Subject: Pipe inspection crawler, large-pipe model

Hello,

We make inspection gear and sell it from our catalogue to drain survey contractors. We need a tethered crawler on pneumatic tyres, with a camera lift and a pan-and-rotate camera, for sewers of 500 to 900 mm. We expect to sell 150 a year.

The camera must reach the pipe's centreline within 20 mm over that whole range, in no more than 20 seconds. It must look all the way round without unwinding, and at least 120 degrees to each side of straight ahead. The driver also needs a lit view to the rear. Allow 1.7 kg for camera and lamps.

With the lift down, the crawler may be 760 mm long, 380 mm wide and 330 mm high, and it may weigh 36 kg. It should clear 60 mm of debris, do at least 0.2 m/s, and drag a tether that pulls back with 150 N. Crews lower it down the shaft on a rope. If power fails they haul it back by the tether, with up to 1000 N.

Our winch supplies 48 V and 220 W steady, through a six-pole plug with an M33 x 1.5 coupling. The crawler lives in sewage and grit and must be IP68, to 10 m of water. Crews must be able to find it from the street with receivers for 33 kHz, 512 Hz or 640 Hz.

Wheels get changed at the roadside, so one hex key has to do it. We also want to fit six of our own 140 mm wheels to the same chassis for smaller pipes.

We're a turning and milling shop that works from bar and plate. We have no moulds or casting patterns, and two people assemble everything at the bench.

Regards,
Product manager, inspection equipment

**Design reasoning**

**What a round pipe asks of the lift**

In the smallest pipe, the outer lugs of a tyre meet the wall before its middle does. With lugs 168 mm out and 111 mm below the axle, a 500 mm pipe has its centre √(250² − 168²) − 111 = 74 mm above the axles. In a 900 mm pipe it is about 300 mm above. So the camera has to travel roughly 225 mm. I place its rotate axis 80 mm above the axles when folded, with the lens 3 mm higher, and give it 263 mm of rise.

The other load cases are:
- the crawler's weight, 320 N, on the lowering rope
- 1000 N on the tether
- one wheel that carries half the weight, 160 N, and all the torque of its side

**The main choices**

| Choice | Taken | Rejected | Why it loses |
|---|---|---|---|
| Tyre | 3.00-4, 256 mm | 200 mm | Under this hull it leaves 100 − 50 = 50 mm; debris needs 60 |
| Drive | one motor a side, geared to three axles | one motor per wheel | Six wheels need six motors; two of 36 mm already fill most of a 78 mm bay |
| Reducer | planetary | worm | A self-locking worm is hauled back only on sliding tyres |
| Lift | parallelogram | single arm | The camera would tip about 41 degrees on its way to the centre of a 900 mm pipe |

**Six axles, four tyres**

The axles stand 165 mm apart. That leaves 25 mm between 140 mm wheels, but the big tyres fit only on the front and rear axles. The middle pair stays bare and carries the drive.

Five equal spur gears a side, module 1.5 with 55 teeth, fill the pitch exactly: 2 × 82.5 = 165 mm. If one wheel takes the whole 24 N m peak, the tooth force is 24 / 0.04125 = 580 N. Over a 9 mm face this gives about 105 MPa at the root; hardened 42CrMo4 bears about 200, even in idlers, whose teeth bend both ways.

Each motor gives 8.5 N m at 40 rpm and drives the middle axle through a 2:1 bevel pair. At peak the bevel teeth carry 24 / 0.0204 = 1.2 kN. That is 1200 / (8 × 1.28 × 0.31) = 380 MPa at the pinion's root, for its maker to confirm. The pinion overhangs its bearings, so the front one sees about 2 kN against a static rating of 2.55 kN. The pinion therefore has two bearings of its own, and the gearhead supplies torque only.

Standing, a wheel's outer bearing carries 160 × 78 / 23 = 540 N. If the tyre also slips sideways, 0.8 × 160 × 128 / 23 adds 710 N, in all a quarter of a 6004's static 5 kN. The 6803 at the inner end then sees 380 + 710 = 1.1 kN, near its static rating of 1.3 to 1.6 kN, so that case is to be tested, and a wider bearing fitted if it dents, with the nose bay narrowed to keep a wall behind it.

All six axles end in a three-lobed seat. A lock of the same shape turns 60 degrees, and one M6 screw with a 4 mm key draws it into a pocket of the rim. The pocket keeps it from turning back.

**Raising the camera level**

Two arms and two links, all 329 mm between pivots, keep the head level. A 500 N screw actuator works on a lever of at least 64.6 mm: 500 × 0.0646 = 32 N m. I estimate 2.8 kg for the head and 3.1 kg for arms and links, which asks 9 + 5 = 14 N m. That head already has its camera and lamps; even 1.7 kg more would bring it only to 19.5 N m. Two 80 N gas springs help, and the screw holds the height without power.

**What each axis needs and gets**

| Axis | Needs | Gets |
|---|---|---|
| Drive, per side | 75 N pull × 0.128 m = 9.6 N m | 16 N m rated, 24 peak, 20 rpm |
| Skid turn, per side | tyres slip at 0.8 × 160 N × 0.128 m = 16 N m | the same |
| Lift | 19.5 N m | 32 N m |
| Camera rotate | lip seal, about 0.04 N m | 0.06 × 50/14 × 0.93 = 0.2 N m |
| Camera pan | O-ring drag, to be tested | 0.2 N m |

Both camera gears sit on tolerance rings that slip at 0.5 N m, so a knock doesn't strip the small gearheads. A slip ring makes rotation endless. Pan halts at 135 degrees each way, with hard stops at 138.

**Rope and tether**

Two stainless straps and a half ring form the lowering hoop, which lies back over the tail when driving. Even taken as a straight beam of 120 mm, the ring sees 320 × 120 / 4 / 106 mm³ = 91 MPa; 304 yields at about 205. The tether socket hangs on four M4 screws, each with 250 N, or 28 MPa; even soft A2 yields only at 210.

**Keeping 10 m of water out**

Hull, lamps and camera are separate dry volumes, filled with dry gas. The hull's covers seal on 2 mm cord in 1.55 mm grooves, a squeeze of 22%. Screw holes inside a seal line are blind; glands, valve and feed-through have seals of their own. Each axle has two opposed lip seals on a hardened sleeve, so grit wears a part that isn't the axle. The locating coil sits in a plastic housing on the top lid, because aluminium would shield it.

**Made from bar and plate**

At 150 a year and without moulds, the metal and plastic pieces are cut from stock. Laser cutting, bending, welding, hobbing, hardening, grinding and anodising need outside shops, which the buyer has yet to name.

| Pieces | Material | Process | What it asks of the shape |
|---|---|---|---|
| Hull, side plates, lids, motor mount, head block, lamps | aluminium 6061-T6 | milled | corner radii, pockets open to one side |
| Rims, camera sleeve, base and fork | aluminium 6061-T6 | turned, then milled or drilled | seats in one chucking |
| Axles, pins, seal flanges, wheel locks, rear barrel | stainless 303 | turned; lobes and keyways milled | round forms, flats for spanners |
| Seal sleeves | stainless 420 | turned, hardened, ground | a plain track |
| Arms, links, brackets, straps, cover | stainless 304 | laser-cut; straps and cover bent | flat outlines, reamed holes |
| Drive spur gears | 42CrMo4 | hobbed, hardened | plain discs, keyed on the axles |
| Guards, bumpers, socket cap | acetal | machined | generous sections |
| Pod bushes | phosphor bronze | turned | short flanged sleeves |

Motors, bevel gears, bearings, seals, tyres, actuator, gas springs and slip ring are bought. The lift pivots run in plastic bushes that keep their size under water. Corrosion in sewage isn't shown: 303 pits sooner than 304, so wetted pieces need a trial or 316.

**Cables that move**

One 5 mm cable feeds the head. It leaves the hull through a gland and follows the arms under the cover in two clips. The front clip is set 18 mm back from its bar, which lengthens the free run to the head. The actuator has a coiled lead. Both leads part at plugs that are reached from below.

**Building and servicing it**

1. Fit the inner bearings, axles and idlers, then the side plates and seal flanges.
2. Bring in the bevel wheels and the motor unit from below.
3. Fit the boards from above and close the top lid.
4. Add rear block, rails, arms, head, links, lamps, camera, cover and hoop.
5. Connect the leads, close the belly lid and lock the wheels on.

Motors come out through the belly without touching the axles. Two people must build three crawlers a week; their hours aren't worked out.

**Check against the brief**

| Target | Verdict |
|---|---|
| Centreline within 20 mm, 500 to 900 mm | met: lens 9 mm high at 500, rise to spare at 900 |
| Lift within 20 s | met: about 67 mm of stroke at 5 mm/s, 13 s |
| Endless rotation, 120 degrees pan | met: endless, 135 |
| Lit rear view | met with the lift raised: rear camera with six LEDs; folded, the cover hides most of the picture's lower half; see below |
| 1.7 kg of camera and lamps | met: 19.5 N m even with 1.7 kg added, against 32 |
| 760 x 380 x 330 mm | met: 691 x 338 x 291, with the camera panned |
| 36 kg | met on paper: 32 kg, to be weighed |
| 60 mm of debris | met: 78 mm on a flat floor |
| 0.2 m/s | met: 0.27 |
| 150 N of tether drag | motors give 250 N; grip on wet pipe to be tested |
| Lowering on a rope | ring strong enough; welds and pivots to be tested; see below |
| Hauling back, 1000 N | socket screws hold; gear drag to be tested; the lift stays at the height it had and can catch, so it needs a reserve supply to lower it |
| 48 V, 220 W | met when steady: motors 150, lift 25, lamps 8 W, the rest for electronics and losses; can the winch give peaks of 6 A, 288 W? To be asked |
| M33 x 1.5 six-pole plug | thread and poles met; pin pattern to come from the buyer |
| IP68, 10 m | to be tested |
| Locating from the street | frequencies met; range to be tested |
| One hex key | met: 4 mm |
| Six 140 mm wheels | room met: 25 mm between them; not with their present hubs, which need the three-lobed bore and the lock's pocket, or an adapter |

**What I accept, and what stays open**

- The hoop pivots ahead of the centre of mass, so the crawler hangs tail down, by an estimated 35 degrees. The crew must guide it from the street, by its tether once it is out of reach, and nobody may be in the shaft below it. Open: the buyer must agree to this, or the hoop's pivot move back.
- There is no holding brake; that is the price of hauling it back. Without power only gear drag holds the crawler on a slope, so on a steep street it can roll into someone or down the open shaft. Two rubber wheel chocks, not in the model yet, must therefore come in the box. On the street the crew sets one below a tyre on each side, since the two sides roll separately, before letting go of the crawler, and takes them away only once the rope carries it. Chocks get forgotten, so the bare middle axles still need a parking lock.
- The camera reaches 65 mm ahead of the tyres and meets obstacles first. Acetal bumpers cover the fork's tips.
- The pod's leads are spliced in the camera's neck, so changing a pod is bench work.
- In a 500 mm pipe the lift is folded and the cover spoils the rear view. The driver must raise the lift before reversing; the pipe leaves 74 + 250 − (291 − 128) = 161 mm above the lamps. After 100 mm of rise the cover's ridge lies 37 mm below the rear lens and 110 mm behind it, so it hides only what is more than atan(37 / 110) = 19 degrees below level. If the buyer, still to be asked, refuses this, the tail needs a camera.

design.py (build123d, millimetres) builds the pieces and their assembly, and ends with product, the parts list, where each made piece names the folder of its shop programs. Its other words: bodies: what moves as one, the first standing still; joins: how the copies of a body hold; joints: a tree, each at 0 in the pose drawn; stops: copies that meet at the end of a range; loops: pins that close a linkage; couples: gears, screws, belts and cables; rolls: how it runs on the floor; cables: drawn only; order: each copy with the way it comes from, and how far; show: about six seconds of the product at work; along: threaded on before the wire is fixed; yearly: how many are made in a year; spec: the ratings, loads, sizes and flows of such a product; drives: what moves each axis; tools: tool points with their payload. Part 1 of 4:

FILE: design.py
"""Sewer inspection crawler on four pneumatic tyres, with a camera lift and a pan-and-rotate camera."""

import functools
import math

from build123d import *


# x points to the crawler's left, the camera looks along -y. A pair is (y, z), with z above the axles.
LEFT, RIGHT = SIDES = (1, -1)
THIN, PLATE, THICK = 3.04, 4.76, 6.35  # stock stainless plate
PITCH = {1.6: 0.35, 2: 0.4, 2.5: 0.45, 3: 0.5, 4: 0.7, 5: 0.8, 6: 1, 8: 1.25}  # ISO 261 coarse
CLEAR = {1.6: 1.8, 2: 2.4, 2.5: 2.9, 3: 3.4, 4: 4.5, 5: 5.5, 6: 6.6, 8: 9}  # ISO 273 medium
FINE = 1.5  # pitch of the large threads
LEAD_IN, RING_PRESS, BUSH_PRESS = 0.5, 0.02, 0.04  # chamfer of a seat; interference of N7 seats and of plastic bushes
GASKET, GASKET_GAP = 0.5, 0.4  # flat rubber, free and squeezed

# Tyre 3.00-4 and its rim
TYRE_D, TYRE_W, TYRE_X = 256, 92, 123
TREAD_ROWS, KNOB_H, CROWN_R = 14, 6, 62
TYRE_SPIN = 15
BEAD_D, BEAD_W, RIM_D, RIM_LIP, RECESS_D = 100, 64, 118, 5, 80
RIM_IN, RIM_OUT = TYRE_X - BEAD_W / 2 - RIM_LIP, TYRE_X + BEAD_W / 2 + RIM_LIP
RIM_SPLIT, RIM_FLOOR, RIM_PILOT, RIM_PCD = 11, 18, 40, 60  # from the rim's inner face
VALVE_X, VALVE_ANGLE, VALVE_BEND = 131, 280, 42
VALVE_D, VALVE_PITCH = 7.7, 0.794  # Schrader thread 8V1
VALVE_HOLE = 11.5  # for a TR87 bent valve
RIM_SCREW_ANGLE = VALVE_ANGLE - 60
AXLE_Z = TYRE_D / 2

# Hull
AXLE_PITCH = 165
AXLE_YS = (-AXLE_PITCH, 0, AXLE_PITCH)
IDLER_YS = (-AXLE_PITCH / 2, AXLE_PITCH / 2)
HULL_X, HULL_Z, HULL_NOSE, HULL_TAIL, HULL_R = 58, 50, -220, 216, 8
SIDE_T, SIDE_CHAMFER = 10, 3
SIDE_X = HULL_X + SIDE_T
SIDE_SCREWS = [(y, z) for y in (-207, *(k * AXLE_PITCH / 4 for k in (-3, -1, 1, 3)), 207) for z in (-39, 39)]
SKID_X, BELLY_Z = 46, -38
CORNER_R = 8.5  # in the deep bays
BAY_X, NOSE_BAY_END, NOSE_BAY_FLOOR, BAY_R = 40, -145, -13, 10
GEAR_ROOM_R, GEAR_ROOM_X = 44, 47.5
CORD, CORD_GROOVE_W, CORD_GROOVE_H = 2, 2.6, 1.55  # O-ring cord and its groove
MOTOR_BAY_X, MOTOR_BAY, MOTOR_BAY_ROOF, MOTOR_BAY_LEAD_IN = 39, (-52, 202), 30, 1  # it runs into the board bay
BOARD_BAY_X, BOARD_BAY, BOARD_BAY_FLOOR = 32, (-132, -42), -27
TOP_LID_X, TOP_LID, TOP_LID_T, TOP_LID_SPIGOT = 43, (-143.5, -29), 5, 3.5
TOP_LID_SCREWS = [(s * 39, y) for s in SIDES for y in (-139, -104, -69, -34)]
BELLY_LID_X, BELLY_LID, BELLY_LID_T, BELLY_SPIGOT, BELLY_SEAL_Z = 45.8, (-62, 212), 4, 7, 4
BELLY_SCREWS = [(s * 43, y) for s in SIDES for y in range(-56, 205, 43)] + [(0, -57), (0, 207)]
GLANDS = [(13, 112), (13, 86)]  # head cable and actuator cable
SOCKET_Z, SOCKET_W, SOCKET_T, SOCKET_SCREW, SOCKET_PILOT, SOCKET_THREAD = 18, 44, 5, 17, 22, 33
FILL_VALVE_Z = -22
SONDE_X, SONDE_Y, SONDE_L, SONDE_W, SONDE_H, SONDE_SCREW, SONDE_WIRE = -12, -88, 84, 28, 19, 36, -25

# Wheel drives
MODULE, TEETH, BACKLASH, GEAR_W, GEAR_X, GEAR_HUB = 1.5, 55, 0.1, 9, 48.5, 13
AXLE_D, AXLE_INNER_D, BEVEL_BORE = 20, 17, 15
AXLE_SEAT = AXLE_D + 0.01  # k6
END_PLAY = 0.2  # between an axle's gear and its inner bearing, so that the flange's screws don't load the balls
GEAR_BOSS = GEAR_X - GEAR_ROOM_X - END_PLAY
INNER_BEARING, OUTER_BEARING, IDLER_BEARING = (17, 26, 5, 19.9), (20, 42, 12, 27), (12, 28, 8, 17.1)  # 6803, 6004, 6001
BEVEL_BEARING = (17, 30, 7, 21.2)  # 6903, beside each bevel gear: 2 kN at peak torque against a static rating of 2.55
INNER_SEAT, MIDDLE_SEAT, IDLER_SEAT = (size[1] - RING_PRESS for size in (INNER_BEARING, BEVEL_BEARING, IDLER_BEARING))
INNER_BEARING_X, MIDDLE_BEARING_X, OUTER_BEARING_X = GEAR_ROOM_X - INNER_BEARING[2], GEAR_ROOM_X - BEVEL_BEARING[2], 62
KEY_W, GEAR_KEY_L, BEVEL_KEY_L, KEY_DEPTH, KEY_RISE = 5, 12, 18, 3, 2.3  # DIN 6885
GEAR_KEY_X, GEAR_KEY_ANGLES, BEVEL_KEY_X = 54, (0, 180), 29
FLANGE_D, FLANGE_T, FLANGE_PCD, FLANGE_H, SEAL_D, SEAL_W, SEAL_Z = 66, 5, 56, 15.8, 35, 4, 6.6
TRACK_D, TRACK_X = 25, OUTER_BEARING_X + OUTER_BEARING[2]  # the hard sleeve that the seals run on
LOBE_D, LOBE_FLAT, LOCK_T = 19.5, 8.1, 8  # three-lobed wheel seat
LOCK_PLAY, LOCK_SINK, LOCK_TURN, LOCK_PILOT, LOCK_PILOT_L = 0.1, 1.5, 60, 9, 4  # the lock sinks into a pocket of the rim, which keeps it from turning
LOCK_PIN_R, LOCK_PIN_RISE, LOCK_SLOT_W = 6.5, 3, 2.6  # a pin in the axle stops the lock open and shut
AXLE_END = RIM_IN + RIM_FLOOR - LOCK_SINK
SMALL_DOWEL, DOWEL = (2, 8), (4, 10)  # ISO 2338
BEVEL_TEETH, PINION_TEETH, BEVEL_FACE, BEVEL_BACK, BEVEL_FRONT, BEVEL_HUB = 32, 16, 8, 38.5, 29, 19
MOUNT_FRONT, MOUNT_Y, MOUNT_FOOT, MOUNT_TONGUE, MOUNT_SCREWS, CLIP_ROOM = 27, 56, -22, 11, (13, 40), 3
MOUNT_L, PINION_CLIP_Y = MOUNT_Y - MOUNT_FRONT, MOUNT_Y - CLIP_ROOM
MOTOR_PLATE_T, MOTOR_SCREW_GRIP, MOTOR_PLATE_SCREWS, MOTOR_PLATE_DOWELS = 8, 3.8, [(0, -15), (0, 15)], [(-34, -17), (34, -17)]
MOTOR_X, MOTOR_Y, MOTOR_D, MOTOR_L, MOTOR_SHAFT, MOTOR_SHAFT_L, MOTOR_PILOT, MOTOR_PCD = 19, MOUNT_Y + MOTOR_PLATE_T, 36, 120, 10, 26, 20, 28

# Boards
BOARD_T, BOARD_W, BOARD_L, BOARD_Y, BOARD_PITCH, BOARD_FOOT = 1.6, 60, 80, -91, 18, 8
BOARD_HOLES = [(s * 24, t * 34) for s in SIDES for t in SIDES]
PLUG_H, PLUG_ROW = {"VH": 16.5, "XH": 9.8, "PH": 8}, BOARD_L / 2 - 6  # JST plugs, mated
PLUGS = {"tether": (-6.5, PLUG_ROW), "sonde": (12, -PLUG_ROW), "left bus": (-12.5, PLUG_ROW - 10), "right bus": (1.5, PLUG_ROW - 10), "head": (18, PLUG_ROW - 10), "lift": (16, PLUG_ROW - 17),
         "motor": (7.5, PLUG_ROW), "bus": (-12, PLUG_ROW)}
CAMERA_PLUGS, POD_PLUG, REAR_LIGHT_PLUG = {"supply": (0, 6), "slip ring": (0, 9), "rotate motor": (0, -8)}, (0, 13), (-12, 0)
HEAD_BOARD_HOLES = [(s * 17, -9) for s in SIDES]
HEAD_PLUGS = {"head": (10, -1.5), "camera": (-10.5, 5), "rear camera": (3, 5), "upper lamp": (13, 5), "lower lamp": (-14, -1.5)}
BOARD_ZS = [BOARD_BAY_FLOOR + BOARD_FOOT + k * (BOARD_PITCH + BOARD_T) for k in range(3)]

# Lift: a parallelogram of two arms and two links
ARM_PIVOT, LINK_PIVOT, REACH, LIFT_STROKE = (196, 112), (128, 86), (-329, -9), 263
EAR_PIVOT = (ARM_PIVOT[0] + REACH[0], ARM_PIVOT[1] + REACH[1])
HEAD_PIVOT = (LINK_PIVOT[0] + REACH[0], LINK_PIVOT[1] + REACH[1])
LIFT_RANGE = round(math.degrees(math.asin((LIFT_STROKE + REACH[1]) / math.hypot(*REACH)) - math.atan2(REACH[1], -REACH[0])), 1)
PIN_D, BUSH_D, EAR_PIN_D, EAR_BUSH_D = 10, 12, 12, 14
PIN_PLAY, LINK_PLAY = 0.04, 0.4  # across a pin and along it
ARM_X, ARM_BOSS_R, ARM_NOSE_R, CAP_T, CAP_PCD, CAP_PILOT = 40.5, 17, 11, 6, 21, 10
TIE_BAR, STRUT_TOP, STRUT_FOOT = (170, 103), (-25, 111), (138, 62)
TIE_BAR_D = 11.112  # stock bright bar
ACTUATOR_X, ACTUATOR_HALF, GAS_X, EYE_R, EYE_W, ROD_EYE_W = -10, 23.5, 32, 8, 6, 10
STRUT_L = math.dist(STRUT_TOP, STRUT_FOOT)
BLOCK_X, BLOCK_YS, BLOCK_Z, TOWER_X, TOWER_HALF, FOOT_X, FOOT_Y, FOOT_Z = 43, (148, 211), 91, 32.5, 15, 39, 128, 71
BLOCK_SCREWS = [(s * x, y) for s in SIDES for x, y in ((20, 163), (9, 198))]
CLAMP_SCREWS = [(s * 24, t * 9.5) for s in SIDES for t in SIDES]
BRACKET_SCREWS = [(155, 76), (175, 83), (195, 76)]
BRACKET_FACE = BLOCK_X + THICK
LINK_X = BRACKET_FACE + 1
LINK_FACE = LINK_X + PLATE + LINK_PLAY
HEAD_SLEEVE_L, HOOP_SLEEVE_L, SLEEVE_HEAD = 8.7, 6.7, 2.2
LINK_STUD, HEAD_STUD, HEAD_STUD_DEPTH, NUT_H = 13.5, 16, 13.2, 6.8  # M8
BUFFER_BORE, BUFFER_CORD = 20, 6
BUFFER_SEAT = BUFFER_BORE + 0.4
COVER_T, COVER_R, COVER_X, COVER_L, COVER_NOSE, COVER_SKIRT = 1.52, 2, 44.5, 220, 83, 14
COVER_KINK, COVER_RISE, NOSE_BEND, SKIRT_BEND = (-41, 132), 2, 16, 70
COVER_SCREW_X, COVER_SCREW_REAR, COVER_SCREW_NOSE = 30, 180, 41
BAR_W, BAR_H, BAR_DROP = 12, 13, 10  # bars under the cover
HEAD_CABLE_D, HEAD_CABLE_X, CLIP_T, CLIP_SCREW = 5, 15, 1.2, 10.5
REAR_CLIP_X, FRONT_CLIP_X, FRONT_CLIP_BACK = -19, -27, 18  # across from the glands, so that the cable flexes at R18 or more
BAR_SCREW_X = -REAR_CLIP_X - CLIP_SCREW

# Side rails and lowering hoop
RAIL_XS, RAIL_YS, RAIL_FOOT = (44, 56, 62), (-212, -32), 8
RAIL_SCREW_X, RAIL_SCREW_YS, REST_SCREW_Y = 50, (-112, -53), -193
REST_END, REST_Z = -186, HEAD_PIVOT[1] - BUFFER_BORE / 2 - BUFFER_CORD  # the folded lift rests its buffer rings here
RAIL_PLATE_SCREWS = [(y, 61.5) for y in (-42, -62, -89, -109)]
HOOP_PIVOT, STRAP_X, JOGGLE_Y, JOGGLE_L, JOGGLE_BEND, JOGGLE_R = (-51, 86), 65.5, 94, 14, 13, 4
HOOP_R, HOOP_W, HOOP_Y, HOOP_Z, HOOP_LEG, HOOP_RANGE = 65, 10, 264, 72, 8, 194

# Head block and lamps; the head's own z runs along the camera, from its front face
HEAD_Y, HEAD_Z, HEAD_X, HEAD_HALF, HEAD_L, HEAD_BEVEL = -214, 80, 32, 33, 62, 0.8
HEAD_ROOM, HEAD_ROOM_R, HEAD_LID, HEAD_LID_T, HEAD_LID_SPIGOT, HEAD_GLAND = (46, 32, 36), 7, (62, 48), 4, 2.4, (HEAD_CABLE_X, 2)
HEAD_LID_SCREWS = [(s * 22, t * 20.5) for s in SIDES for t in SIDES]
EAR_X, EAR_T, EAR_LAP, EAR_SCREW = 21, 6.5, 14, (15.5, -55)
EAR_DOWEL_X, EAR_DOWEL_DEPTH = 6, 4
CHEEK_SCREWS = [(-21, -8), (-20, -42)]  # (up, along)
GUARD_SCREWS = [(25.5, -11), (21, -45)]
GUARD_L, GUARD_H, GUARD_T, GUARD_AT = 56, 18, 7, (23.5, -31)
LAMP_R, LAMP_WING_R, LAMP_L, LAMP_RISE, LAMP_AHEAD, LAMP_TAPER = 22, 13.5, 42, 28, 2, 13.5
LAMP_LEDS = [(-20.5, -6.5), (0, 6), (20.5, -6.5)]
LAMP_SCREW_X, LAMP_SCREW_Z, LAMP_SCREW_Y, LAMP_WIRE_Z, LAMP_PLUG_Z, LAMP_ROOM = 16, -25, 12, -22, -29.5, 6
LAMP_ROOM_R, LAMP_PAD_Y, LAMP_WIRE_D = 9.5, -2, 8
LAMP_CORD, LAMP_GROOVE_W, LAMP_GROOVE_H = 1.2, 1.7, 0.9
LAMP_FOOT, LAMP_FLUTE_D, LAMP_FLUTE = 20, 4.763, (23.2, 11.2, -6, -29)  # across, up, from, to
BEZEL_T, BEZEL_SCREW_Y, BEZEL_SCREW_Z, LENS_D, LENS_SINK, BARREL_L = 9, -12.5, 7, 21, 3, 33
SPIGOT_THREAD, BARREL_PITCH, BARREL_SPIGOT, SPIGOT_BORE, SPIGOT_LAND = 24, 1, 7.5, 24.1, 2.1
LAMP_INSERT_L, LAMP_PLUG_RISE, CONTACT_L = 8, 4, 3  # each lamp plugs into the head block
REAR_LIGHT_Z, REAR_LED_R, REAR_NOSE_Z = 22, 13, 28

# Camera; z from the head block's face
NUT_L, NUT_DS, NUT_THREAD, FLUTES, FLUTE_D, FLUTE_R, FLUTE_END = 24, (36, 50), 33, 12, 9.525, 23.5, 15.5
NUT_LOCK = (20.5, 90 - 180 / FLUTES)  # along, angle
BASE_THREAD, BASE_RELIEF, BASE_ROOM_Z = (12, 18.5), 30.6, 18  # the lock screw bears behind the thread
MOUTH_D, MOUTH_L, THROAT_D, SOCKET_SEAL_Z, SOCKET_SET_Z, SOCKET_SET_R = 24, 9, 22, -12, -4.8, 10  # the socket's spigot and its set screws
COLLAR_Z, KEY_PIN_R, KEY_PIN_ANGLES = 11, 12, (30, 180)  # two pins let the camera on one way only
CAMERA_D, SLEEVE_END, SLEEVE_BORE, SLEEVE_SCREW_Z, SLEEVE_SCREW_R = 73, 80, 45, 28, 24
SLEEVE_MOUTH, SLEEVE_RAMP = 46, (29.8, 31.2)  # the base's seal passes clear of the screw holes, and a ramp behind them squeezes it
RIBS, RIB_GAP, RIB_H, RIB_START = 16, 9, 1.5, 44
FORK_D, FORK_TIP, FORK_GAP, FORK_FLAT, FORK_ROOT = 68, 138, 35.6, 30.5, 86
FORK_SEAL_D, FORK_SEAL_SEAT, FORK_SEAL_W, FORK_SEAL_Z = 24, 28, 4.5, 74  # a PTFE lip, which drags with 0.04 N m
FORK_SEAL_RECESS, FORK_SEAL_FLANGE_T = 31, 0.5  # the bearing's outer ring holds the seal's flange in this recess of the sleeve
PAN_Z, PAN_UP, PAN_STOP = 118, 3, 138  # the controller halts at 135
TRUNNION_D, TRUNNION_ROOT, TRUNNION_BORE, TRUNNION_TIP, CHAMBER_D, CHAMBER_X = 9, 11, 5, 9.4, 16, 20.4
POD_BUSH_D, POD_BUSH_FLANGE, POD_BUSH_SINK, POD_BUSH_X = 11, 12.5, 0.6, 12.2
POD_R, POD_W, POD_FRONT, POD_FLAT, POD_BACK_D = 29.5, 35, 21.5, 28, 57.2
POD_SPLIT, POD_SCREW_Z = 7, 1.5
POD_SCREWS = [(s * 13, t * 20.5) for s in SIDES for t in SIDES]
POD_LED_R, POD_LED_ANGLE, POD_LED_W, POD_BOARD_Z = 14.8, 38, 9.6, 13.4
CHEEK_CAP_D, CHEEK_CAP_T, CHEEK_CAP_SCREW, CHEEK_CAP_SINK = 37, 4, 15.5, 1.5
CHEEK_CAP_EDGE, CHEEK_CAP_FACET, CHEEK_CAP_DISC, CHEEK_CAP_DIMPLE = 14.5, 28, (16, 0.2), (3, 0.6)
POD_WALL = 2.5
TRUNNION_SEALS = [(TRUNNION_D, 16.3 - FORK_FLAT), (TRUNNION_ROOT, 19.15 - FORK_FLAT)]  # bore and place: in the pod's bush and in the cheek
BUMPER_X, BUMPER_SCREW_Y, BUMPER_T, BUMPER_HALF, BUMPER_BEVEL = 22.5, 10, 6, 17.5, 3.5
BUMPER_GAP_D, BUMPER_GAPS = 4.763, [(k * 2 * BUMPER_SCREW_Y / 3, BUMPER_T + 0.7) for k in range(-2, 3)]
RING_BEARING, RING_BEARING_Z, NECK_BORE = (20, 36, 8, 27.2), 66, 8
WIRE_WAY_X, WIRE_WAY_D, WIRE_TURN, CROSS_WAY_Z, CROSS_WAY_D, CROSS_WAY_SEAT, CAMERA_PLUG_Z, CAMERA_PLUG_DEPTH = -23, 4.5, 112, 83, 4, 28.5, 92, 8.4
SMALL_MODULE, SMALL_TEETH, SMALL_PINION, SMALL_BACKLASH, SMALL_GEAR_W = 0.5, 50, 14, 0.03, 3
SMALL_CENTRES = SMALL_MODULE * (SMALL_TEETH + SMALL_PINION) / 2
CARRIER_Z, CARRIER_PCD, NECK_PCD, SLIP_RING_D, BASE_END, CAMERA_BOARD_Z = 59, 41, 13, 12.5, 35, 31.5
MICRO_SCREW, MICRO_WALL, MICRO_PINION_Z, PAN_MOTOR_X, PAN_STEP, PAN_BRACKET_SCREW, PAN_FOOT_T = 4.5, 1.2, 1.4, 10.4, -12, (5, 10.6), 3
ROTATE_HUB_D, ROTATE_HUB_FLANGE, PAN_HUB_D, CLUTCH_T = 19, 0.5, 16, 0.5  # each gear sits on a tolerance ring, which slips at 0.5 N m
MAGNET_BORE, MAGNET_W, STOP_NOSE_R = 12, 2, 2
PAN_GEAR_X, ROTATE_MOTOR_Z = PAN_MOTOR_X + MICRO_PINION_Z, RING_BEARING_Z - ROTATE_HUB_FLANGE - SMALL_GEAR_W - MICRO_PINION_Z
CARRIER_FLOOR = ROTATE_MOTOR_Z + MICRO_WALL - CARRIER_Z
SLIP_RING_Z = CARRIER_Z + CARRIER_FLOOR - 2

UP, DOWN = (Align.CENTER, Align.CENTER, Align.MIN), (Align.CENTER, Align.CENTER, Align.MAX)


# ---------------------------------------------------------------- features

def facing(point, way, side=None):
    """A place whose z points along way, and whose x along side."""
    return Location(Plane(point, x_dir=side, z_dir=way))


def sideways(side, x, y=0, z=0):
    """A place on the left or right whose z points outward."""
    return facing((side * x, y, z), (side, 0, 0), (0, 1, 0))


def round_about(diameter, count, start=0, z=0):
    return [Pos(0, 0, z) * Rot(0, 0, start + 360 * k / count) * Pos(diameter / 2, 0, 0) for k in range(count)]


def radial(radius, z, angle):
    return Rot(0, 0, angle) * facing((radius, 0, z), (1, 0, 0), (0, 1, 0))


def outline(*points):
    """A closed sketch through points; a third number rounds that corner."""
    with BuildSketch() as sketch:
        with BuildLine():
            Polyline(*[p[:2] for p in points], close=True)
        make_face()
        for x, y, radius in (p for p in points if len(p) == 3):
            fillet(sketch.vertices().sort_by_distance((x, y, 0))[0], radius)
    return sketch.sketch


def turned(*points, mode=Mode.ADD):
    """Revolves a profile of (diameter, z) about z."""
    revolve(Plane.XZ * outline(*[(d / 2, *rest) for d, *rest in points]), Axis.Z, mode=mode)


def seal_groove(d, root, z, width):
    """The corners of an O-ring's groove in a profile that rises."""
    return [(d, z - width / 2), (root, z - width / 2), (root, z + width / 2), (d, z + width / 2)]


def bored(places, d, depth):
    with Locations(*places):
        Cylinder(d / 2, depth, align=DOWN, mode=Mode.SUBTRACT)


def seated(places, d, depth):
    """A bore with a lead-in."""
    bored(places, d, depth)
    with Locations(*places):
        Cone(d / 2, d / 2 + LEAD_IN, LEAD_IN, align=DOWN, mode=Mode.SUBTRACT)


def reamed(places, d, depth):
    """Blind holes for dowels; the drill runs on past the reamer."""
    bored(places, d, depth)
    bored(places, d - 0.2, depth + 1.1)


def tapped(places, d, depth, pitch=None):
    """Blind threads; the core hole runs two pitches further."""
    pitch = pitch or PITCH[d]
    bored(places, d, depth)
    bored(places, round(d - pitch + 0.001, 1 if d > 3 else 2), depth + 2 * pitch)


def counterbored(places, d, depth, head, above=30):
    """Clearance holes below the places, and room for the heads above them."""
    bored(places, CLEAR[d], depth)
    with Locations(*places):
        Cylinder(head / 2, above, align=UP, mode=Mode.SUBTRACT)


def countersunk(places, d, depth, sunk=0):
    """For ISO 10642 heads that lie sunk below the places."""
    bored(places, CLEAR[d], depth)
    with Locations(*places):
        Cone(CLEAR[d] / 2, 1.12 * d + sunk, 1.12 * d + sunk - CLEAR[d] / 2, align=DOWN, mode=Mode.SUBTRACT)


def pocket(plane, u, v, depth, radius):
    """A rounded pocket between u[0], u[1] and v[0], v[1], into the plane."""
    extrude(plane * rounded(u, v, radius), -depth, mode=Mode.SUBTRACT)


def rounded(u, v, radius):
    return outline(*[(a, b, radius) if radius else (a, b) for a, b in ((u[0], v[0]), (u[1], v[0]), (u[1], v[1]), (u[0], v[1]))])


def both(half):
    return -half, half


def belt(*circles):
    """The sketch that a belt round circles (x, y, radius) encloses; they are listed anticlockwise."""
    spans = []
    for (x0, y0, r0), (x1, y1, r1) in zip(circles, circles[1:] + circles[:1]):
        out = Vector(1, 0).rotate(Axis.Z, math.degrees(math.atan2(y1 - y0, x1 - x0) - math.acos((r0 - r1) / math.hypot(x1 - x0, y1 - y0))))
        spans.append((Vector(x0, y0) + out * r0, Vector(x1, y1) + out * r1))
    with BuildSketch() as sketch:
        with BuildLine():
            for (a, b), (c, _) in zip(spans, spans[1:] + spans[:1]):
                Line(a, b)
                if (c - b).length > 1e-6:
                    TangentArc(b, c, tangent=b - a)
        make_face()
    return sketch.sketch


def half_tooth(module, teeth, radius, backlash):
    """Half the angle that an involute tooth of 20 degrees fills at that radius."""
    pitch_r, pressure = module * teeth / 2, math.radians(20)
    roll = math.acos(min(1, pitch_r * math.cos(pressure) / radius))
    return (math.pi * module - 2 * backlash) / (4 * pitch_r) + math.tan(pressure) - pressure - math.tan(roll) + roll


def spur(module, teeth, backlash):
    """A spur gear's section, with a tooth on +x."""
    radii = [module * (teeth / 2 + k) for k in (-1.25, 0, 1)]
    polar = lambda r, a: (r * math.cos(a), r * math.sin(a))
    flanks = [[polar(r, 2 * math.pi * k / teeth + way * half_tooth(module, teeth, r, backlash)) for r in radii[::-way]] for k in range(teeth) for way in (-1, 1)]
    with BuildSketch() as sketch:
        with BuildLine():
            add([edge for a, b in zip(flanks, flanks[1:] + flanks[:1]) for edge in (Edge.make_three_point_arc(*a), Edge.make_line(a[2], b[0]))])
        make_face()
    return sketch.sketch


def fold(place, width, angle, thickness, radius):
    """Bends sheet along the x of place, up if the angle is positive, and gives the place where the next flat begins."""
    pivot = thickness + radius if angle > 0 else -radius
    section = place * Plane.XZ.location * rounded((0, width), (0, thickness), 0)
    revolve(section, Axis((0, 0, pivot), (math.copysign(1, angle), 0, 0)).located(place), abs(angle))
    return after_fold(place, angle, thickness, radius)


def after_fold(place, angle, thickness, radius):
    pivot = thickness + radius if angle > 0 else -radius
    return place * Pos(0, 0, pivot) * Rot(angle, 0, 0) * Pos(0, 0, -pivot)


def from_pivot(pivot, *points):
    return [(y - pivot[0], z - pivot[1], *rest) for y, z, *rest in points]


# ---------------------------------------------------------------- standard parts

HEX_KEY = {1.6: 1.5, 2: 1.5, 2.5: 2, 3: 2.5, 4: 3, 5: 4, 6: 5}
CAP_HEAD = {1.6: 3, 2: 3.8, 2.5: 4.5, 3: 5.5, 4: 7, 5: 8.5, 6: 10}
BUTTON_HEAD = {3: (5.7, 2), 4: (7.6, 2.5), 5: (9.5, 3), 6: (10.5, 4)}  # across, key


@functools.cache
def make_screw(name):
    """ISO 4762, 7380, 10642, 7045 and 4026 screws by their names."""
    standard, size = name.split(" M")
    d, length = map(float, size.split("x"))
    tip = [(d, 0.1 * d - length), (0.8 * d, -length), (0, -length)]
    if standard == "ISO4762":
        top, key, profile = d, HEX_KEY[d], [(0.9 * CAP_HEAD[d], d), (CAP_HEAD[d], 0.9 * d), (CAP_HEAD[d], 0), (d, 0)]
    elif standard == "ISO7380":
        (head, key), top = BUTTON_HEAD[d], 0.55 * d
        profile = [(0.48 * head, top), (0.8 * head, 0.62 * top), (head, 0.15 * top), (head, 0), (d, 0)]
    elif standard == "ISO10642":
        top, key, profile = 0, 0.62 * d, [(2.24 * d, 0), (d, -0.62 * d)]
    elif standard == "ISO7045":
        top, key, profile = 0.8 * d, 0.6 * d, [(1.2 * d, 0.8 * d), (2 * d, 0.35 * d), (2 * d, 0), (d, 0)]
    else:
        top, key, profile = 0, d / 2, [(d, 0)]
    with BuildPart() as screw:
        turned((0, top), *profile, *tip)
        with BuildSketch(Plane.XY.offset(top)):
            RegularPolygon(key / 2, 6, major_radius=False)
        extrude(amount=-0.4 * d, mode=Mode.SUBTRACT)
    return screw.part


def make_ring(bore, outside, height):
    """Washers, spacers, plain sleeves and glass discs."""
    with BuildPart() as ring:
        Cylinder(outside / 2, height, align=UP)
        if bore:
            Cylinder(bore / 2, height, align=UP, mode=Mode.SUBTRACT)
    return ring.part


def make_inner_ring(size):  # the balls are left out
    return make_ring(size[0], size[3], size[2])


def make_outer_ring(size):
    return make_ring(size[3] + 0.1, size[1], size[2])


def make_roller_ring(seat, track):
    """A ring of the crossed roller bearing; the row of rollers is drawn as a ridge on the inner one."""
    width = RING_BEARING[2]
    with BuildPart() as ring:
        turned((seat, 0, 0.4), (track, 0), (track, width / 2 - 2), (track + 4, width / 2), (track, width / 2 + 2), (track, width), (seat, width, 0.4))
    return ring.part


def make_o_ring(bore, cord):
    with BuildPart() as ring:
        Torus((bore + cord) / 2, cord / 2)
    return ring.part


def make_nut():
    """ISO 4032, M8."""
    with BuildPart() as nut:
        with BuildSketch():
            RegularPolygon(6.5, 6, major_radius=False)
        extrude(amount=NUT_H)
        turned((8, 0), (13, 0), (15.6, 0.8), (15.6, NUT_H - 0.8), (13, NUT_H), (8, NUT_H), mode=Mode.INTERSECT)
    return nut.part


def cord_seal(path, cord=CORD):
    """An endless O-ring cord along the rim of a sketch."""
    wire = path.face().outer_wire()
    with BuildPart() as seal:
        with BuildSketch(Plane(wire @ 0, z_dir=wire % 0)):
            Circle(cord / 2)
        sweep(path=wire)
    return seal.part


def make_bush(bore, seat, length):
    with BuildPart() as bush:
        turned((bore, 1), (seat + 6, 1), (seat + 6, 0), (seat + BUSH_PRESS, 0), (seat + BUSH_PRESS, 1.5 - length), (seat - 0.6, 1 - length), (bore, 1 - length))
    return bush.part


def make_key(length):
    with BuildPart() as key:
        with BuildSketch():
            SlotOverall(length, KEY_W)
        extrude(amount=KEY_W)
    return key.part


def make_dowel(size):
    d, length = size
    with BuildPart() as dowel:
        turned((0, 0), (0.8 * d, 0), (d, 0.1 * d), (d, length - 0.1 * d), (0.8 * d, length), (0, length))
    return dowel.part


def make_circlip(groove, outside, thickness):
    with BuildPart() as clip:
        with BuildSketch():
            Circle(outside / 2)
            Circle(groove / 2, mode=Mode.SUBTRACT)
            Rectangle(outside, 0.2 * groove, align=(Align.MAX, Align.CENTER), mode=Mode.SUBTRACT)
        extrude(amount=thickness)
    return clip.part


def lip_seal(shaft, seat, width):
    """Its open side lies at z = 0."""
    wall = (seat - shaft) / 4
    with BuildPart() as seal:
        turned((seat - 0.6, 0), (seat, 0.5), (seat, width), (shaft + wall, width), (shaft, 1.1), (shaft + 0.6 * wall, 0.3), (shaft + 1.4 * wall, 0.3), (shaft + 1.7 * wall, width - 1), (seat - wall, width - 1), (seat - wall, 0))
    return seal.part


def make_shaft_seal():
    return lip_seal(TRACK_D, SEAL_D, SEAL_W)


def make_fork_seal():  # its heel stands clear of the bearing's inner ring
    with BuildPart() as seal:
        add(lip_seal(FORK_SEAL_D, FORK_SEAL_SEAT + 0.08, FORK_SEAL_W - 0.3))
        with BuildSketch(Plane.XY.offset(FORK_SEAL_W)):
            Circle((FORK_SEAL_RECESS - 0.1) / 2)
            Circle((FORK_SEAL_SEAT - 0.4) / 2, mode=Mode.SUBTRACT)
        extrude(amount=-FORK_SEAL_FLANGE_T)
    return seal.part


def make_gland():
    with BuildPart() as gland:
        turned((6, -6), (12, -6), (12, 0), (11.6, 0), (11.6, 8), (13, 8), (13, 16), (9, 19), (6, 19))
        with BuildSketch(Plane.XY, Plane.XY.offset(8)):
            RegularPolygon(7, 6, major_radius=False)
            Circle(3, mode=Mode.SUBTRACT)
        extrude(amount=5)
    return gland.part


def make_feed_through():  # its two wires are potted in
    with BuildPart() as body:
        with BuildSketch():
            RegularPolygon(5, 6, major_radius=False)
        extrude(amount=4)
        Cylinder(3, TOP_LID_T + TOP_LID_SPIGOT, align=DOWN)
        bored([Pos(0, 0, 4)], 2.5, 4 + TOP_LID_T + TOP_LID_SPIGOT)
    return body.part


def make_cable_clip():  # drawn shut
    """The cable runs along y."""
    middle = HEAD_CABLE_D / 2 + CLIP_T
    with BuildPart() as clip:
        with BuildSketch(Plane.XZ):
            Rectangle(CLIP_SCREW + 5, 2 * CLIP_T, align=Align.MIN)
            with Locations((0, middle)):
                Circle(middle)
                Circle(HEAD_CABLE_D / 2, mode=Mode.SUBTRACT)
        extrude(amount=5, both=True)
        bored([Pos(CLIP_SCREW, 0, 2 * CLIP_T)], 4.4, 2 * CLIP_T)
    return clip.part


def make_standoff(length):
    with BuildPart() as post:
        with BuildSketch():
            RegularPolygon(2.75, 6, major_radius=False)
        extrude(amount=length)
        Cylinder(1.5, 6, align=DOWN)
        bored([Pos(0, 0, length)], 3, 6)
    return post.part


def make_slotted_plug():
    with BuildPart() as plug:
        turned((0, 2), (10, 2), (11, 1.5), (11, 0), (5, 0), (5, -5), (0, -5))
        with Locations((0, 0, 2)):
            Box(12, 1.4, 2, mode=Mode.SUBTRACT)
    return plug.part


def make_fill_valve():
    with BuildPart() as valve:
        turned((0, -8), (8, -8), (8, 4), (9.5, 4), (9.5, 12), (8, 13), (0, 13))
        with BuildSketch():
            RegularPolygon(6, 6, major_radius=False)
        extrude(amount=4)
    return valve.part


def make_insert(d, length, poles, pins=False):
    """A connector's round insert, with sockets or with pins."""
    contacts = round_about(0.55 * d, poles, z=length)
    with BuildPart() as insert:
        Cylinder(d / 2, length, align=UP)
        if pins:
            with Locations(*contacts):
                Cylinder(0.48, CONTACT_L, align=UP)
        else:
            bored(contacts, 1, length / 2)
    return insert.part


# ---------------------------------------------------------------- bought units

def make_drive_motor():
    with BuildPart() as motor:
        turned((MOTOR_SHAFT + 0.1, -8), (MOTOR_SHAFT + 0.1, 2), (MOTOR_PILOT, 2), (MOTOR_PILOT, 0), (MOTOR_D, 0), (MOTOR_D, -50), (MOTOR_D - 1, -50), (MOTOR_D - 1, 2 - MOTOR_L), (MOTOR_D - 5, -MOTOR_L), (0, -MOTOR_L), (0, -8))
        bored(round_about(MOTOR_PCD, 4, 45), 4, 8)
    return motor.part


def flatted(d, over_flat):
    with BuildSketch() as sketch:
        Circle(d / 2)
        with Locations((0, over_flat - d / 2)):
            Rectangle(d, d, align=(Align.CENTER, Align.MIN), mode=Mode.SUBTRACT)
    return sketch.sketch


def make_drive_shaft():
    with BuildPart() as shaft:
        turned((0, -8), (MOTOR_SHAFT, -8), (MOTOR_SHAFT, MOTOR_SHAFT_L - 0.8), (MOTOR_SHAFT - 1.6, MOTOR_SHAFT_L), (0, MOTOR_SHAFT_L))
        with Locations((0, 6, 7)):
            Box(MOTOR_SHAFT, 4, 20, align=UP, mode=Mode.SUBTRACT)
    return shaft.part


def bevel(teeth, mate, front, back, hub, start):
    """A straight bevel gear with its apex at the origin, between z = front and back; start is its first tooth's angle in pitches."""
    cone = math.atan2(teeth, mate)
    far, virtual = MODULE * math.hypot(teeth, mate) / 2, teeth / math.cos(cone)
    spot = lambda rise, share=1: (share * (far * math.sin(cone) + rise * math.cos(cone)), share * (far * math.cos(cone) - rise * math.sin(cone)))
    rises, near = [k * MODULE for k in (-1.25, -0.5, 0.2, 1)], 1 - BEVEL_FACE / far
    rim = []
    for k in range(teeth):
        for way in (-1, 1):
            for rise in rises[::-way]:
                angle = 2 * math.pi * (k + start) / teeth + way * half_tooth(MODULE, virtual, MODULE * virtual / 2 + rise, 0.12) / math.cos(cone)
                r, z = spot(rise)
                rim.append((r / z * math.cos(angle), r / z * math.sin(angle)))
    heel, toe = spot(-2 * MODULE), spot(-2 * MODULE, near)
    with BuildPart() as gear:
        loft([Plane.XY.offset(z) * outline(*[(x * z, y * z) for x, y in rim]) for z in (front - 2, back + 1)], ruled=True)
        turned((0, front), (2 * toe[0], front), *[(2 * r, z) for r, z in (spot(1.1 * MODULE, near), spot(1.1 * MODULE), heel)], (hub, heel[1]), (hub, back), (0, back), mode=Mode.INTERSECT)
    return gear.part


def make_bevel_wheel():
    with BuildPart() as wheel:
        add(bevel(BEVEL_TEETH, PINION_TEETH, BEVEL_FRONT - MOTOR_X, BEVEL_BACK - MOTOR_X, 28, 0))
        turned((0, BEVEL_HUB - MOTOR_X), (22, BEVEL_HUB - MOTOR_X), (22, BEVEL_BACK - MOTOR_X), (0, BEVEL_BACK - MOTOR_X))
        extrude(keyed(BEVEL_BORE), BEVEL_BACK, both=True, mode=Mode.SUBTRACT)
    return wheel.part


def make_bevel_pinion():  # its shank runs in two bearings, and the motor's shaft floats in it
    shank, end = BEVEL_BEARING[0] + 0.01, MOUNT_Y - 0.5  # k6
    with BuildPart() as pinion:  # the groove is for a DIN 471 ring
        add(bevel(PINION_TEETH, BEVEL_TEETH, 17.8, MOUNT_FRONT, 18, 0.5))
        turned((0, MOUNT_FRONT - 1), (21, MOUNT_FRONT - 1), (21, MOUNT_FRONT), (shank, MOUNT_FRONT), *seal_groove(shank, 16.2, PINION_CLIP_Y + 0.55, 1.1), (shank, end - 0.5), (shank - 1, end), (0, end))
        extrude(Plane.XY.offset(end) * flatted(MOTOR_SHAFT + 0.04, MOTOR_SHAFT - 0.96), MOTOR_Y - MOTOR_SHAFT_L - 1 - end, mode=Mode.SUBTRACT)
    return pinion.part


def keyed(bore, angles=(0,)):
    """A hub's bore with its DIN 6885 keyways, the first on +x."""
    with BuildSketch() as sketch:
        Circle(bore / 2)
        for angle in angles:
            Rectangle(bore / 2 + KEY_RISE, KEY_W, rotation=angle, align=(Align.MIN, Align.CENTER))
    return sketch.sketch


def make_micro_motor():  # its solder tags are bent flat
    with BuildPart() as motor:
        Box(12, 10, 9, align=DOWN)
        with BuildSketch(Plane.XY.offset(-9)):
            Circle(6)
            Rectangle(12, 10, mode=Mode.INTERSECT)
        extrude(amount=-15)
        Cylinder(2.3, 25.2, align=DOWN)
        Cylinder(2, 0.8, align=UP)
        bored([Pos(0, 0, 0.8)], 3.06, 4.8)
        bored(round_about(2 * MICRO_SCREW, 2), 1.6, 3)
    return motor.part


def make_micro_shaft():
    with BuildPart() as shaft:
        turned((0, -4), (3, -4), (3, MICRO_PINION_Z + SMALL_GEAR_W), (0, MICRO_PINION_Z + SMALL_GEAR_W))
        with Locations((0, 2, MICRO_PINION_Z)):
            Box(3, 2, 5, align=UP, mode=Mode.SUBTRACT)
    return shaft.part


def make_micro_pinion():
    with BuildPart() as pinion:
        extrude(spur(SMALL_MODULE, SMALL_PINION, SMALL_BACKLASH).rotate(Axis.Z, 90 + 180 / SMALL_PINION), SMALL_GEAR_W)
        extrude(flatted(3.03, 2.53), SMALL_GEAR_W, mode=Mode.SUBTRACT)
    return pinion.part


def make_slip_ring():
    with BuildPart() as ring:
        turned((0, -18), (SLIP_RING_D, -18), (SLIP_RING_D, 2), (5.1, 2), (5.1, -4), (0, -4))
    return ring.part


def make_camera_module():
    with BuildPart() as module:
        Box(14, 14, 7, align=UP)
        turned((0, 7), (12, 7), (12, 18), (8, 18), (7, 17), (0, 17.6))
    return module.part


def make_lamp_lens():
    """Its origin lies under its rim."""
    with BuildPart() as lens:
        turned((0, -7), (6, -7), (6, -10), (8, -10), (15, -5.5), (LENS_D - 2.4, 0), (LENS_D - 0.1, 0), (LENS_D - 0.1, 2), (0, 2))
    return lens.part


def make_sonde_coil():
    with BuildPart() as coil:
        turned((0, -27), (10, -27), (10, -21), (15, -21), (15, 21), (10, 21), (10, 27), (0, 27))
    return coil.part


def strut_eye(z, width):
    with Locations(Pos(0, 0, z) * Rot(0, 90, 0)):
        Cylinder(EYE_R, width)
        Cylinder(BUSH_D / 2, width, mode=Mode.SUBTRACT)


def make_gas_tube():
    with BuildPart() as tube:
        turned((0, 5), (EYE_W - 0.2, 5), (EYE_W - 0.2, 16), (11, 16), (15, 18), (15, 136), (14, 137), (15, 138), (15, 144), (13, 146), (6.1, 146), (6.1, 22), (0, 22))
        strut_eye(0, EYE_W)
    return tube.part


def make_gas_rod():
    with BuildPart() as rod:
        turned((0, 30 - STRUT_L), (6, 30 - STRUT_L), (6, -14), (5.8, -14), (5.8, -5), (0, -5))
        strut_eye(0, EYE_W)
    return rod.part


def make_actuator():
    with BuildPart() as case:
        with BuildSketch(Plane.YZ):
            with Locations((0, 6)):
                SlotCenterToCenter(12, 24, rotation=90)
        extrude(amount=ACTUATOR_HALF, both=True)
        with Locations((ACTUATOR_X, 0, 12)):
            Cylinder(12, 104, align=UP)  # screw tube
        with Locations((ACTUATOR_X, 0, 116)):
            Cone(12, 8, 6, align=UP)
        with Locations((GLANDS[1][0], 0, 12)):
            Cylinder(10, 62, align=UP)  # gear motor
            Cylinder(4, 70, align=UP)
        bored([Pos(ACTUATOR_X, 0, 122)], 12.1, 96)
        bored([facing((ACTUATOR_HALF, 0, 0), (1, 0, 0))], BUSH_D, 2 * ACTUATOR_HALF)
    return case.part


def make_actuator_rod():
    with BuildPart() as rod:
        turned((0, 28 - STRUT_L), (12, 28 - STRUT_L), (12, -18), (9, -15), (9, -5), (0, -5))
        strut_eye(0, ROD_EYE_W)
    return rod.part


def crown(x, rise=0):
    """The place on the tread's crown at x across the tyre, with z outward and x round the tyre."""
    lean = math.degrees(math.asin(x / CROWN_R))
    return Pos(TYRE_D / 2 - CROWN_R, 0, 0) * Rot(0, -lean, 0) * facing((CROWN_R + rise, 0, 0), (1, 0, 0), (0, 1, 0))


def knob(length, width, dimple):
    with BuildPart() as block:
        loft([Plane.XY.offset(z) * rounded(both(length / 2 + grow), both(width / 2 + grow), 0) for z, grow in ((-KNOB_H - 3, 2), (-0.3, 0))])
        Box(dimple, dimple, 2, align=DOWN, mode=Mode.SUBTRACT)
        with GridLocations(1, width / 4.5, 1, 4):
            Box(length - 2.5, 1.1, 0.9, align=DOWN, mode=Mode.SUBTRACT)  # sipes
    return block.part


def shoulder_lug():
    with BuildPart() as lug:
        extrude(Plane.XZ * outline((108, 31), (118.5, 34.5), (111, TYRE_W / 2 - 1), (100, TYRE_W / 2), (90, TYRE_W / 2 - 1.5), (90, 36)), 8.5, both=True)
        with Locations(facing((114.8, 0, 39.8), (0.81, 0, 0.58), (0, 1, 0))):
            with GridLocations(2.8, 1, 5, 1):
                Box(1.2, 9.5, 1.6, mode=Mode.SUBTRACT)  # sipes
        with Locations(facing((98, 0, TYRE_W / 2 + 3), (1, 0, 0.15))):
            Cylinder(5.5, 18, mode=Mode.SUBTRACT)  # scoop
    return lug.part


def tyre_section(inset):
    bead, lip, top = BEAD_D / 2, RIM_D / 2, TYRE_D / 2 - KNOB_H
    half = [(bead, BEAD_W / 2 - inset), (lip + 0.3, BEAD_W / 2 - inset), (82, TYRE_W / 2 - 1.5 - inset), (108.5 - inset, 40 - inset), (119.3 - inset, 18), (top - inset, 0)]
    with BuildSketch() as section:
        with BuildLine():
            Line(half[0], (bead, -half[0][1]))
            for way in SIDES:
                points = [(r, way * x) for r, x in half]
                Line(points[0], points[1])
                ThreePointArc(*points[1:4])
                ThreePointArc(*points[3:])
        make_face()
    return Plane.XZ * section.sketch


def make_tyre():
    step = 360 / TREAD_ROWS
    middle, small, large, lug = knob(16, 15, 4), knob(15, 13, 5), knob(19, 18, 8), shoulder_lug()
    row = [crown(0) * middle, *[crown(s * 23.5) * small for s in SIDES], *[Rot(0, 0, step / 2) * crown(s * 15.5) * large for s in SIDES]]
    row += [Rot(0, 0, turn) * Rot(flip, 0, 0) * lug for turn in (0, step / 2) for flip in (0, 180)]
    with BuildPart() as sector:  # one pitch of the tread
        revolve(Rot(0, 0, -step / 4) * tyre_section(0), Axis.Z, step)
        add(row)
        revolve(Rot(0, 0, -step) * tyre_section(5), Axis.Z, 3 * step, mode=Mode.SUBTRACT)
    cuts = sector.faces().filter_by(GeomType.PLANE).sort_by(SortBy.AREA)[-2:]
    skin = Shell([face for face in sector.faces() if face not in cuts])
    return Solid(Shell([face for k in range(TREAD_ROWS) for face in (Rot(0, 0, k * step) * skin).faces()]))


VALVE_FOOT = Rot(0, 0, VALVE_ANGLE) * facing((RECESS_D / 2 + 1, 0, VALVE_X - TYRE_X), (-1, 0, 0), (0, 1, 0))
VALVE_KNEE = VALVE_FOOT * Pos(0, 0, 7) * Rot(VALVE_BEND, 0, 0)
VALVE_END = VALVE_KNEE * Pos(0, 0, 8)


def make_inner_tube():
    with BuildPart() as tube:
        revolve(tyre_section(5.1), Axis.Z)
        revolve(Pos(1, 0, 0) * tyre_section(7), Axis.Z, mode=Mode.SUBTRACT)
        with Locations(VALVE_FOOT * Pos(0, 0, -9.5)):
            Cylinder(VALVE_D / 2, 11, align=UP)
            Cylinder(3, 16.5, align=UP)
        with Locations(VALVE_KNEE):
            Sphere(3.2)
            Cylinder(3, 9, align=UP)
        with Locations(VALVE_END):
            Cylinder(VALVE_D / 2, 8, align=UP)
    return tube.part


def make_valve_cap():
    with BuildPart() as cap:
        turned((VALVE_D, 0), (10, 0), (10, 11, 1), (7, 12), (7, 14, 1.5), (0, 14), (0, 8), (VALVE_D, 8))
    return cap.part


# ---------------------------------------------------------------- hull

def hull_side():
    return rounded((HULL_NOSE, HULL_TAIL), both(HULL_Z), HULL_R)

def gear_room(grow=0):
    """The room round the five gears of a side, or a line that runs grow outside it."""
    with BuildSketch() as room:
        with Locations(*[(y, 0) for y in AXLE_YS + IDLER_YS]):
            Circle(GEAR_ROOM_R + grow)
        fillet([v for v in room.vertices() if 1 < abs(v.Y) < GEAR_ROOM_R - 5], 10 - grow)
    return room.sketch


def groove(line, width=CORD_GROOVE_W):
    """The groove for O-ring cord along line(grow)."""
    with BuildSketch() as sketch:
        add(line(width / 2))
        add(line(-width / 2), mode=Mode.SUBTRACT)
    return sketch.sketch


def side_seal_line(grow=0):
    return gear_room(2.5 + grow)


def board_bay(grow=0):
    return rounded(both(BOARD_BAY_X + grow), (BOARD_BAY[0] - grow, BOARD_BAY[1] + grow), CORNER_R + grow)


def lid_seal_line(grow=0):
    return board_bay(2.5 + grow)


def motor_bay(grow=0):
    return rounded(both(MOTOR_BAY_X + grow), (MOTOR_BAY[0] - grow, MOTOR_BAY[1] + grow), BAY_R + grow)


def make_hull():
    top, under = Plane.XY.offset(HULL_Z), lambda x, y, z=BELLY_Z: facing((x, y, z), (0, 0, -1))
    tail = lambda x, z: facing((x, HULL_TAIL, z), (0, 1, 0))
    with BuildPart() as hull:
        extrude(Plane.YZ * hull_side(), HULL_X, both=True)
        with Locations((0, 0, BELLY_Z)):
            Box(2 * SKID_X, 500, 20, align=DOWN, mode=Mode.SUBTRACT)
        pocket(top, both(BAY_X), (HULL_NOSE - 20, NOSE_BAY_END), HULL_Z - NOSE_BAY_FLOOR, BAY_R)
        extrude(top * board_bay(), BOARD_BAY_FLOOR - HULL_Z, mode=Mode.SUBTRACT)
        extrude(Plane.XY.offset(BELLY_Z) * motor_bay(), MOTOR_BAY_ROOF - BELLY_Z, dir=(0, 0, 1), mode=Mode.SUBTRACT)
        chamfer(hull.faces().filter_by(Plane.XY).filter_by_position(Axis.Z, BELLY_Z, BELLY_Z)[0].inner_wires()[0].edges(), MOTOR_BAY_LEAD_IN)
        for s in SIDES:
            face, floor = sideways(s, HULL_X), sideways(s, GEAR_ROOM_X)
            extrude(floor * gear_room(), HULL_X - GEAR_ROOM_X, mode=Mode.SUBTRACT)
            extrude(face * groove(side_seal_line), -CORD_GROOVE_H, mode=Mode.SUBTRACT)
            seated([floor * Pos(y, 0) for y in AXLE_YS if y], INNER_SEAT, INNER_BEARING[2])  # bearing seats
            bored([floor * Pos(y, 0) for y in AXLE_YS if y], 22, INNER_BEARING[2] + 0.5)
            seated([floor], MIDDLE_SEAT, BEVEL_BEARING[2])
            bored([floor], 26, GEAR_ROOM_X - MOTOR_BAY_X)
            seated([floor * Pos(y, 0) for y in IDLER_YS], PIN_D, 6)  # seats of the idler pins
            tapped([face * Pos(*p) for p in SIDE_SCREWS], 4, 7.5)
            tapped([Pos(s * RAIL_SCREW_X, y, HULL_Z) for y in (REST_SCREW_Y, *RAIL_SCREW_YS)], 4, 10.2)
        tapped([Pos(x, y, HULL_Z) for x, y in TOP_LID_SCREWS], 3, 6.5)  # threads for the lids, block, glands and boards
        tapped([Pos(x, y, HULL_Z) for x, y in BLOCK_SCREWS], 6, 12)
        bored([Pos(x, y, HULL_Z) for x, y in GLANDS], 12, 9)
        bored([Pos(x, y, HULL_Z) for x, y in GLANDS], 12 - FINE, HULL_Z - MOTOR_BAY_ROOF)
        tapped([Pos(x, BOARD_Y + y, BOARD_BAY_FLOOR) for x, y in BOARD_HOLES], 3, 7)
        tapped([under(*p) for p in BELLY_SCREWS], 3, 7.5)
        tapped([under(0, y, MOTOR_BAY_ROOF) for y in MOUNT_SCREWS], 5, 10.5)
        seated([tail(0, SOCKET_Z)], SOCKET_PILOT, HULL_TAIL - MOTOR_BAY[1])  # openings in the tail
        tapped([tail(s * SOCKET_SCREW, SOCKET_Z + t * SOCKET_SCREW) for s in SIDES for t in SIDES], 4, 8.5)
        bored([tail(0, FILL_VALVE_Z)], 8, HULL_TAIL - MOTOR_BAY[1])
    return hull.part


def make_side_plate():
    with BuildPart() as plate:
        extrude(hull_side(), SIDE_T)
        chamfer(plate.faces().sort_by(Axis.Z)[-1].edges(), SIDE_CHAMFER)
        axles = [Pos(y, 0, SIDE_T) for y in AXLE_YS]
        seated([facing((y, 0, 0), (0, 0, -1)) for y in AXLE_YS], OUTER_BEARING[1], SIDE_T)  # the plate slides on over the bearings
        tapped([axle * p for axle in axles for p in round_about(FLANGE_PCD, 4, 45)], 4, 6.2)
        counterbored([Pos(y, z, SIDE_T - 4.2) for y, z in SIDE_SCREWS], 4, SIDE_T, 8)
        seated([facing((y, 0, 0), (0, 0, -1)) for y in IDLER_YS], IDLER_BEARING[0], 6)  # seats of the idler pins
    return plate.part


def make_side_seal():
    return cord_seal(side_seal_line())


def make_top_lid():  # lid of the board bay
    with BuildPart() as lid:
        extrude(rounded(both(TOP_LID_X), TOP_LID, 5), TOP_LID_T)
        extrude(board_bay(-0.3), -TOP_LID_SPIGOT)
        extrude(groove(lid_seal_line), CORD_GROOVE_H, mode=Mode.SUBTRACT)
        bored([Pos(x, y, TOP_LID_T) for x, y in TOP_LID_SCREWS], CLEAR[3], TOP_LID_T)
        tapped([Pos(SONDE_X, SONDE_Y + s * SONDE_SCREW, TOP_LID_T) for s in SIDES], 3, 5)  # blind, since they lie inside the seal
        bored([Pos(SONDE_X, SONDE_Y + SONDE_WIRE, TOP_LID_T)], 6, TOP_LID_T + TOP_LID_SPIGOT)
    return lid.part


def make_lid_seal():
    return cord_seal(lid_seal_line())


def make_belly_lid():  # lid of the motor bay; its spigot seals against the bay's wall, inside the screws
    with BuildPart() as lid:
        extrude(rounded(both(BELLY_LID_X), BELLY_LID, 3), -BELLY_LID_T)
        extrude(motor_bay(-0.1), BELLY_SPIGOT)
        chamfer(lid.faces().sort_by(Axis.Z)[-1].edges(), LEAD_IN)
        with BuildSketch(Plane.XY.offset(BELLY_SEAL_Z)):
            add(motor_bay())
            add(motor_bay(-CORD_GROOVE_H), mode=Mode.SUBTRACT)
        extrude(amount=CORD_GROOVE_W / 2, both=True, mode=Mode.SUBTRACT)
        bored([Pos(x, y) for x, y in BELLY_SCREWS], CLEAR[3], BELLY_LID_T)
    return lid.part


def make_belly_seal():
    return cord_seal(motor_bay(CORD / 2 - CORD_GROOVE_H))


def make_sonde_housing():  # lets the locating signal out
    with BuildPart() as housing:
        extrude(rounded(both(SONDE_W / 2), both(SONDE_L / 2), 6), SONDE_H)
        chamfer(housing.faces().sort_by(Axis.Z)[-1].edges(), 2)
        pocket(Plane.XY.offset(16), both(7.5), both(29), 16, 4)
        counterbored([Pos(0, s * SONDE_SCREW, 8) for s in SIDES], 3, 8, 6.5)
    return housing.part


def make_rear_socket():  # takes the tether
    with BuildPart() as socket:
        turned((16, -8), (SOCKET_PILOT - 1, -8), (SOCKET_PILOT - 0.05, -7.5), (SOCKET_PILOT - 0.05, -5), (19.6, -5), (19.6, -3), (SOCKET_PILOT - 0.05, -3), (SOCKET_PILOT - 0.05, 0), (30, 0), (30, 12),
               (SOCKET_THREAD, 12), (SOCKET_THREAD, 21), (SOCKET_THREAD - 2, 22), (30, 22), (30, 25), (20.05, 25), (20.05, 8), (16, 8))
        with BuildSketch():
            RectangleRounded(SOCKET_W, SOCKET_W, 5)
            Circle(8, mode=Mode.SUBTRACT)
        extrude(amount=SOCKET_T)
        bored([Pos(s * SOCKET_SCREW, t * SOCKET_SCREW, SOCKET_T) for s in SIDES for t in SIDES], CLEAR[4], SOCKET_T)
    return socket.part


def make_socket_cap():
    with BuildPart() as cap:
        turned((SOCKET_THREAD, 0), (40, 0), (42, 1), (42, 19), (39, 20.5), (0, 20.5), (0, 14), (SOCKET_THREAD - FINE, 14), (SOCKET_THREAD - FINE, 11), (SOCKET_THREAD, 11))
    return cap.part


def make_main_board():
    with BuildPart() as board:
        extrude(rounded(both(BOARD_W / 2), both(BOARD_L / 2), 6), BOARD_T)
        bored([Pos(x, y, BOARD_T) for x, y in BOARD_HOLES], 3.2, BOARD_T)
    return board.part


# ---------------------------------------------------------------- wheel drives

def lobes(play=0.0):
    """The three-lobed wheel seat."""
    with BuildSketch() as seat:
        Circle(LOBE_D / 2 + play)
        RegularPolygon(LOBE_FLAT + play, 3, major_radius=False, mode=Mode.INTERSECT)
        fillet([v for v in seat.vertices() if abs(v.Y) > 0.1], 3.5 + play)
    return seat.sketch


def keyway(d, z, angle=0):
    return Rot(0, 0, angle) * facing((d / 2 - KEY_DEPTH, 0, z), (1, 0, 0), (0, 0, 1))


LOCK_PIN = Rot(0, 0, -LOCK_TURN / 2) * Pos(LOCK_PIN_R, 0, AXLE_END)


def axle(*inner_end):
    """z is the distance from the crawler's middle."""
    hub_end = GEAR_ROOM_X + GEAR_HUB
    with BuildPart() as shaft:
        turned(*inner_end, (AXLE_INNER_D, hub_end), (25, hub_end), (25, OUTER_BEARING_X), (AXLE_SEAT, OUTER_BEARING_X), (AXLE_SEAT, TRACK_X - 0.5), (AXLE_D - 0.06, TRACK_X), (AXLE_D - 0.06, RIM_IN), (0, RIM_IN))
        extrude(Plane.XY.offset(RIM_IN) * lobes(), AXLE_END - RIM_IN)
        turned((AXLE_D - 2, AXLE_END), (AXLE_D + 2, AXLE_END), (AXLE_D + 2, AXLE_END - 2), mode=Mode.SUBTRACT)
        tapped([Pos(0, 0, AXLE_END)], 6, 17)
        bored([Pos(0, 0, AXLE_END)], LOCK_PILOT, LOCK_PILOT_L + 0.3)
        reamed([LOCK_PIN], SMALL_DOWEL[0], SMALL_DOWEL[1] - LOCK_PIN_RISE)
        add([keyway(AXLE_INNER_D, GEAR_KEY_X, angle) * make_key(GEAR_KEY_L) for angle in GEAR_KEY_ANGLES], mode=Mode.SUBTRACT)
    return shaft.part


def make_axle():
    return axle((0, INNER_BEARING_X), (AXLE_INNER_D - 1, INNER_BEARING_X), (AXLE_INNER_D, INNER_BEARING_X + 0.5))


def make_middle_axle():  # carries the bevel wheel
    end = BEVEL_HUB - 2.6
    with BuildPart() as shaft:  # the groove is for a DIN 471 ring
        add(axle((0, end), (BEVEL_BORE - 1, end), (BEVEL_BORE, end + 0.5), *seal_groove(BEVEL_BORE, 14.3, BEVEL_HUB - 0.55, 1.1), (BEVEL_BORE, BEVEL_BACK), (AXLE_INNER_D - 0.6, BEVEL_BACK), (AXLE_INNER_D, BEVEL_BACK + 0.5)))
        add(keyway(BEVEL_BORE, BEVEL_KEY_X) * make_key(BEVEL_KEY_L), mode=Mode.SUBTRACT)
    return shaft.part
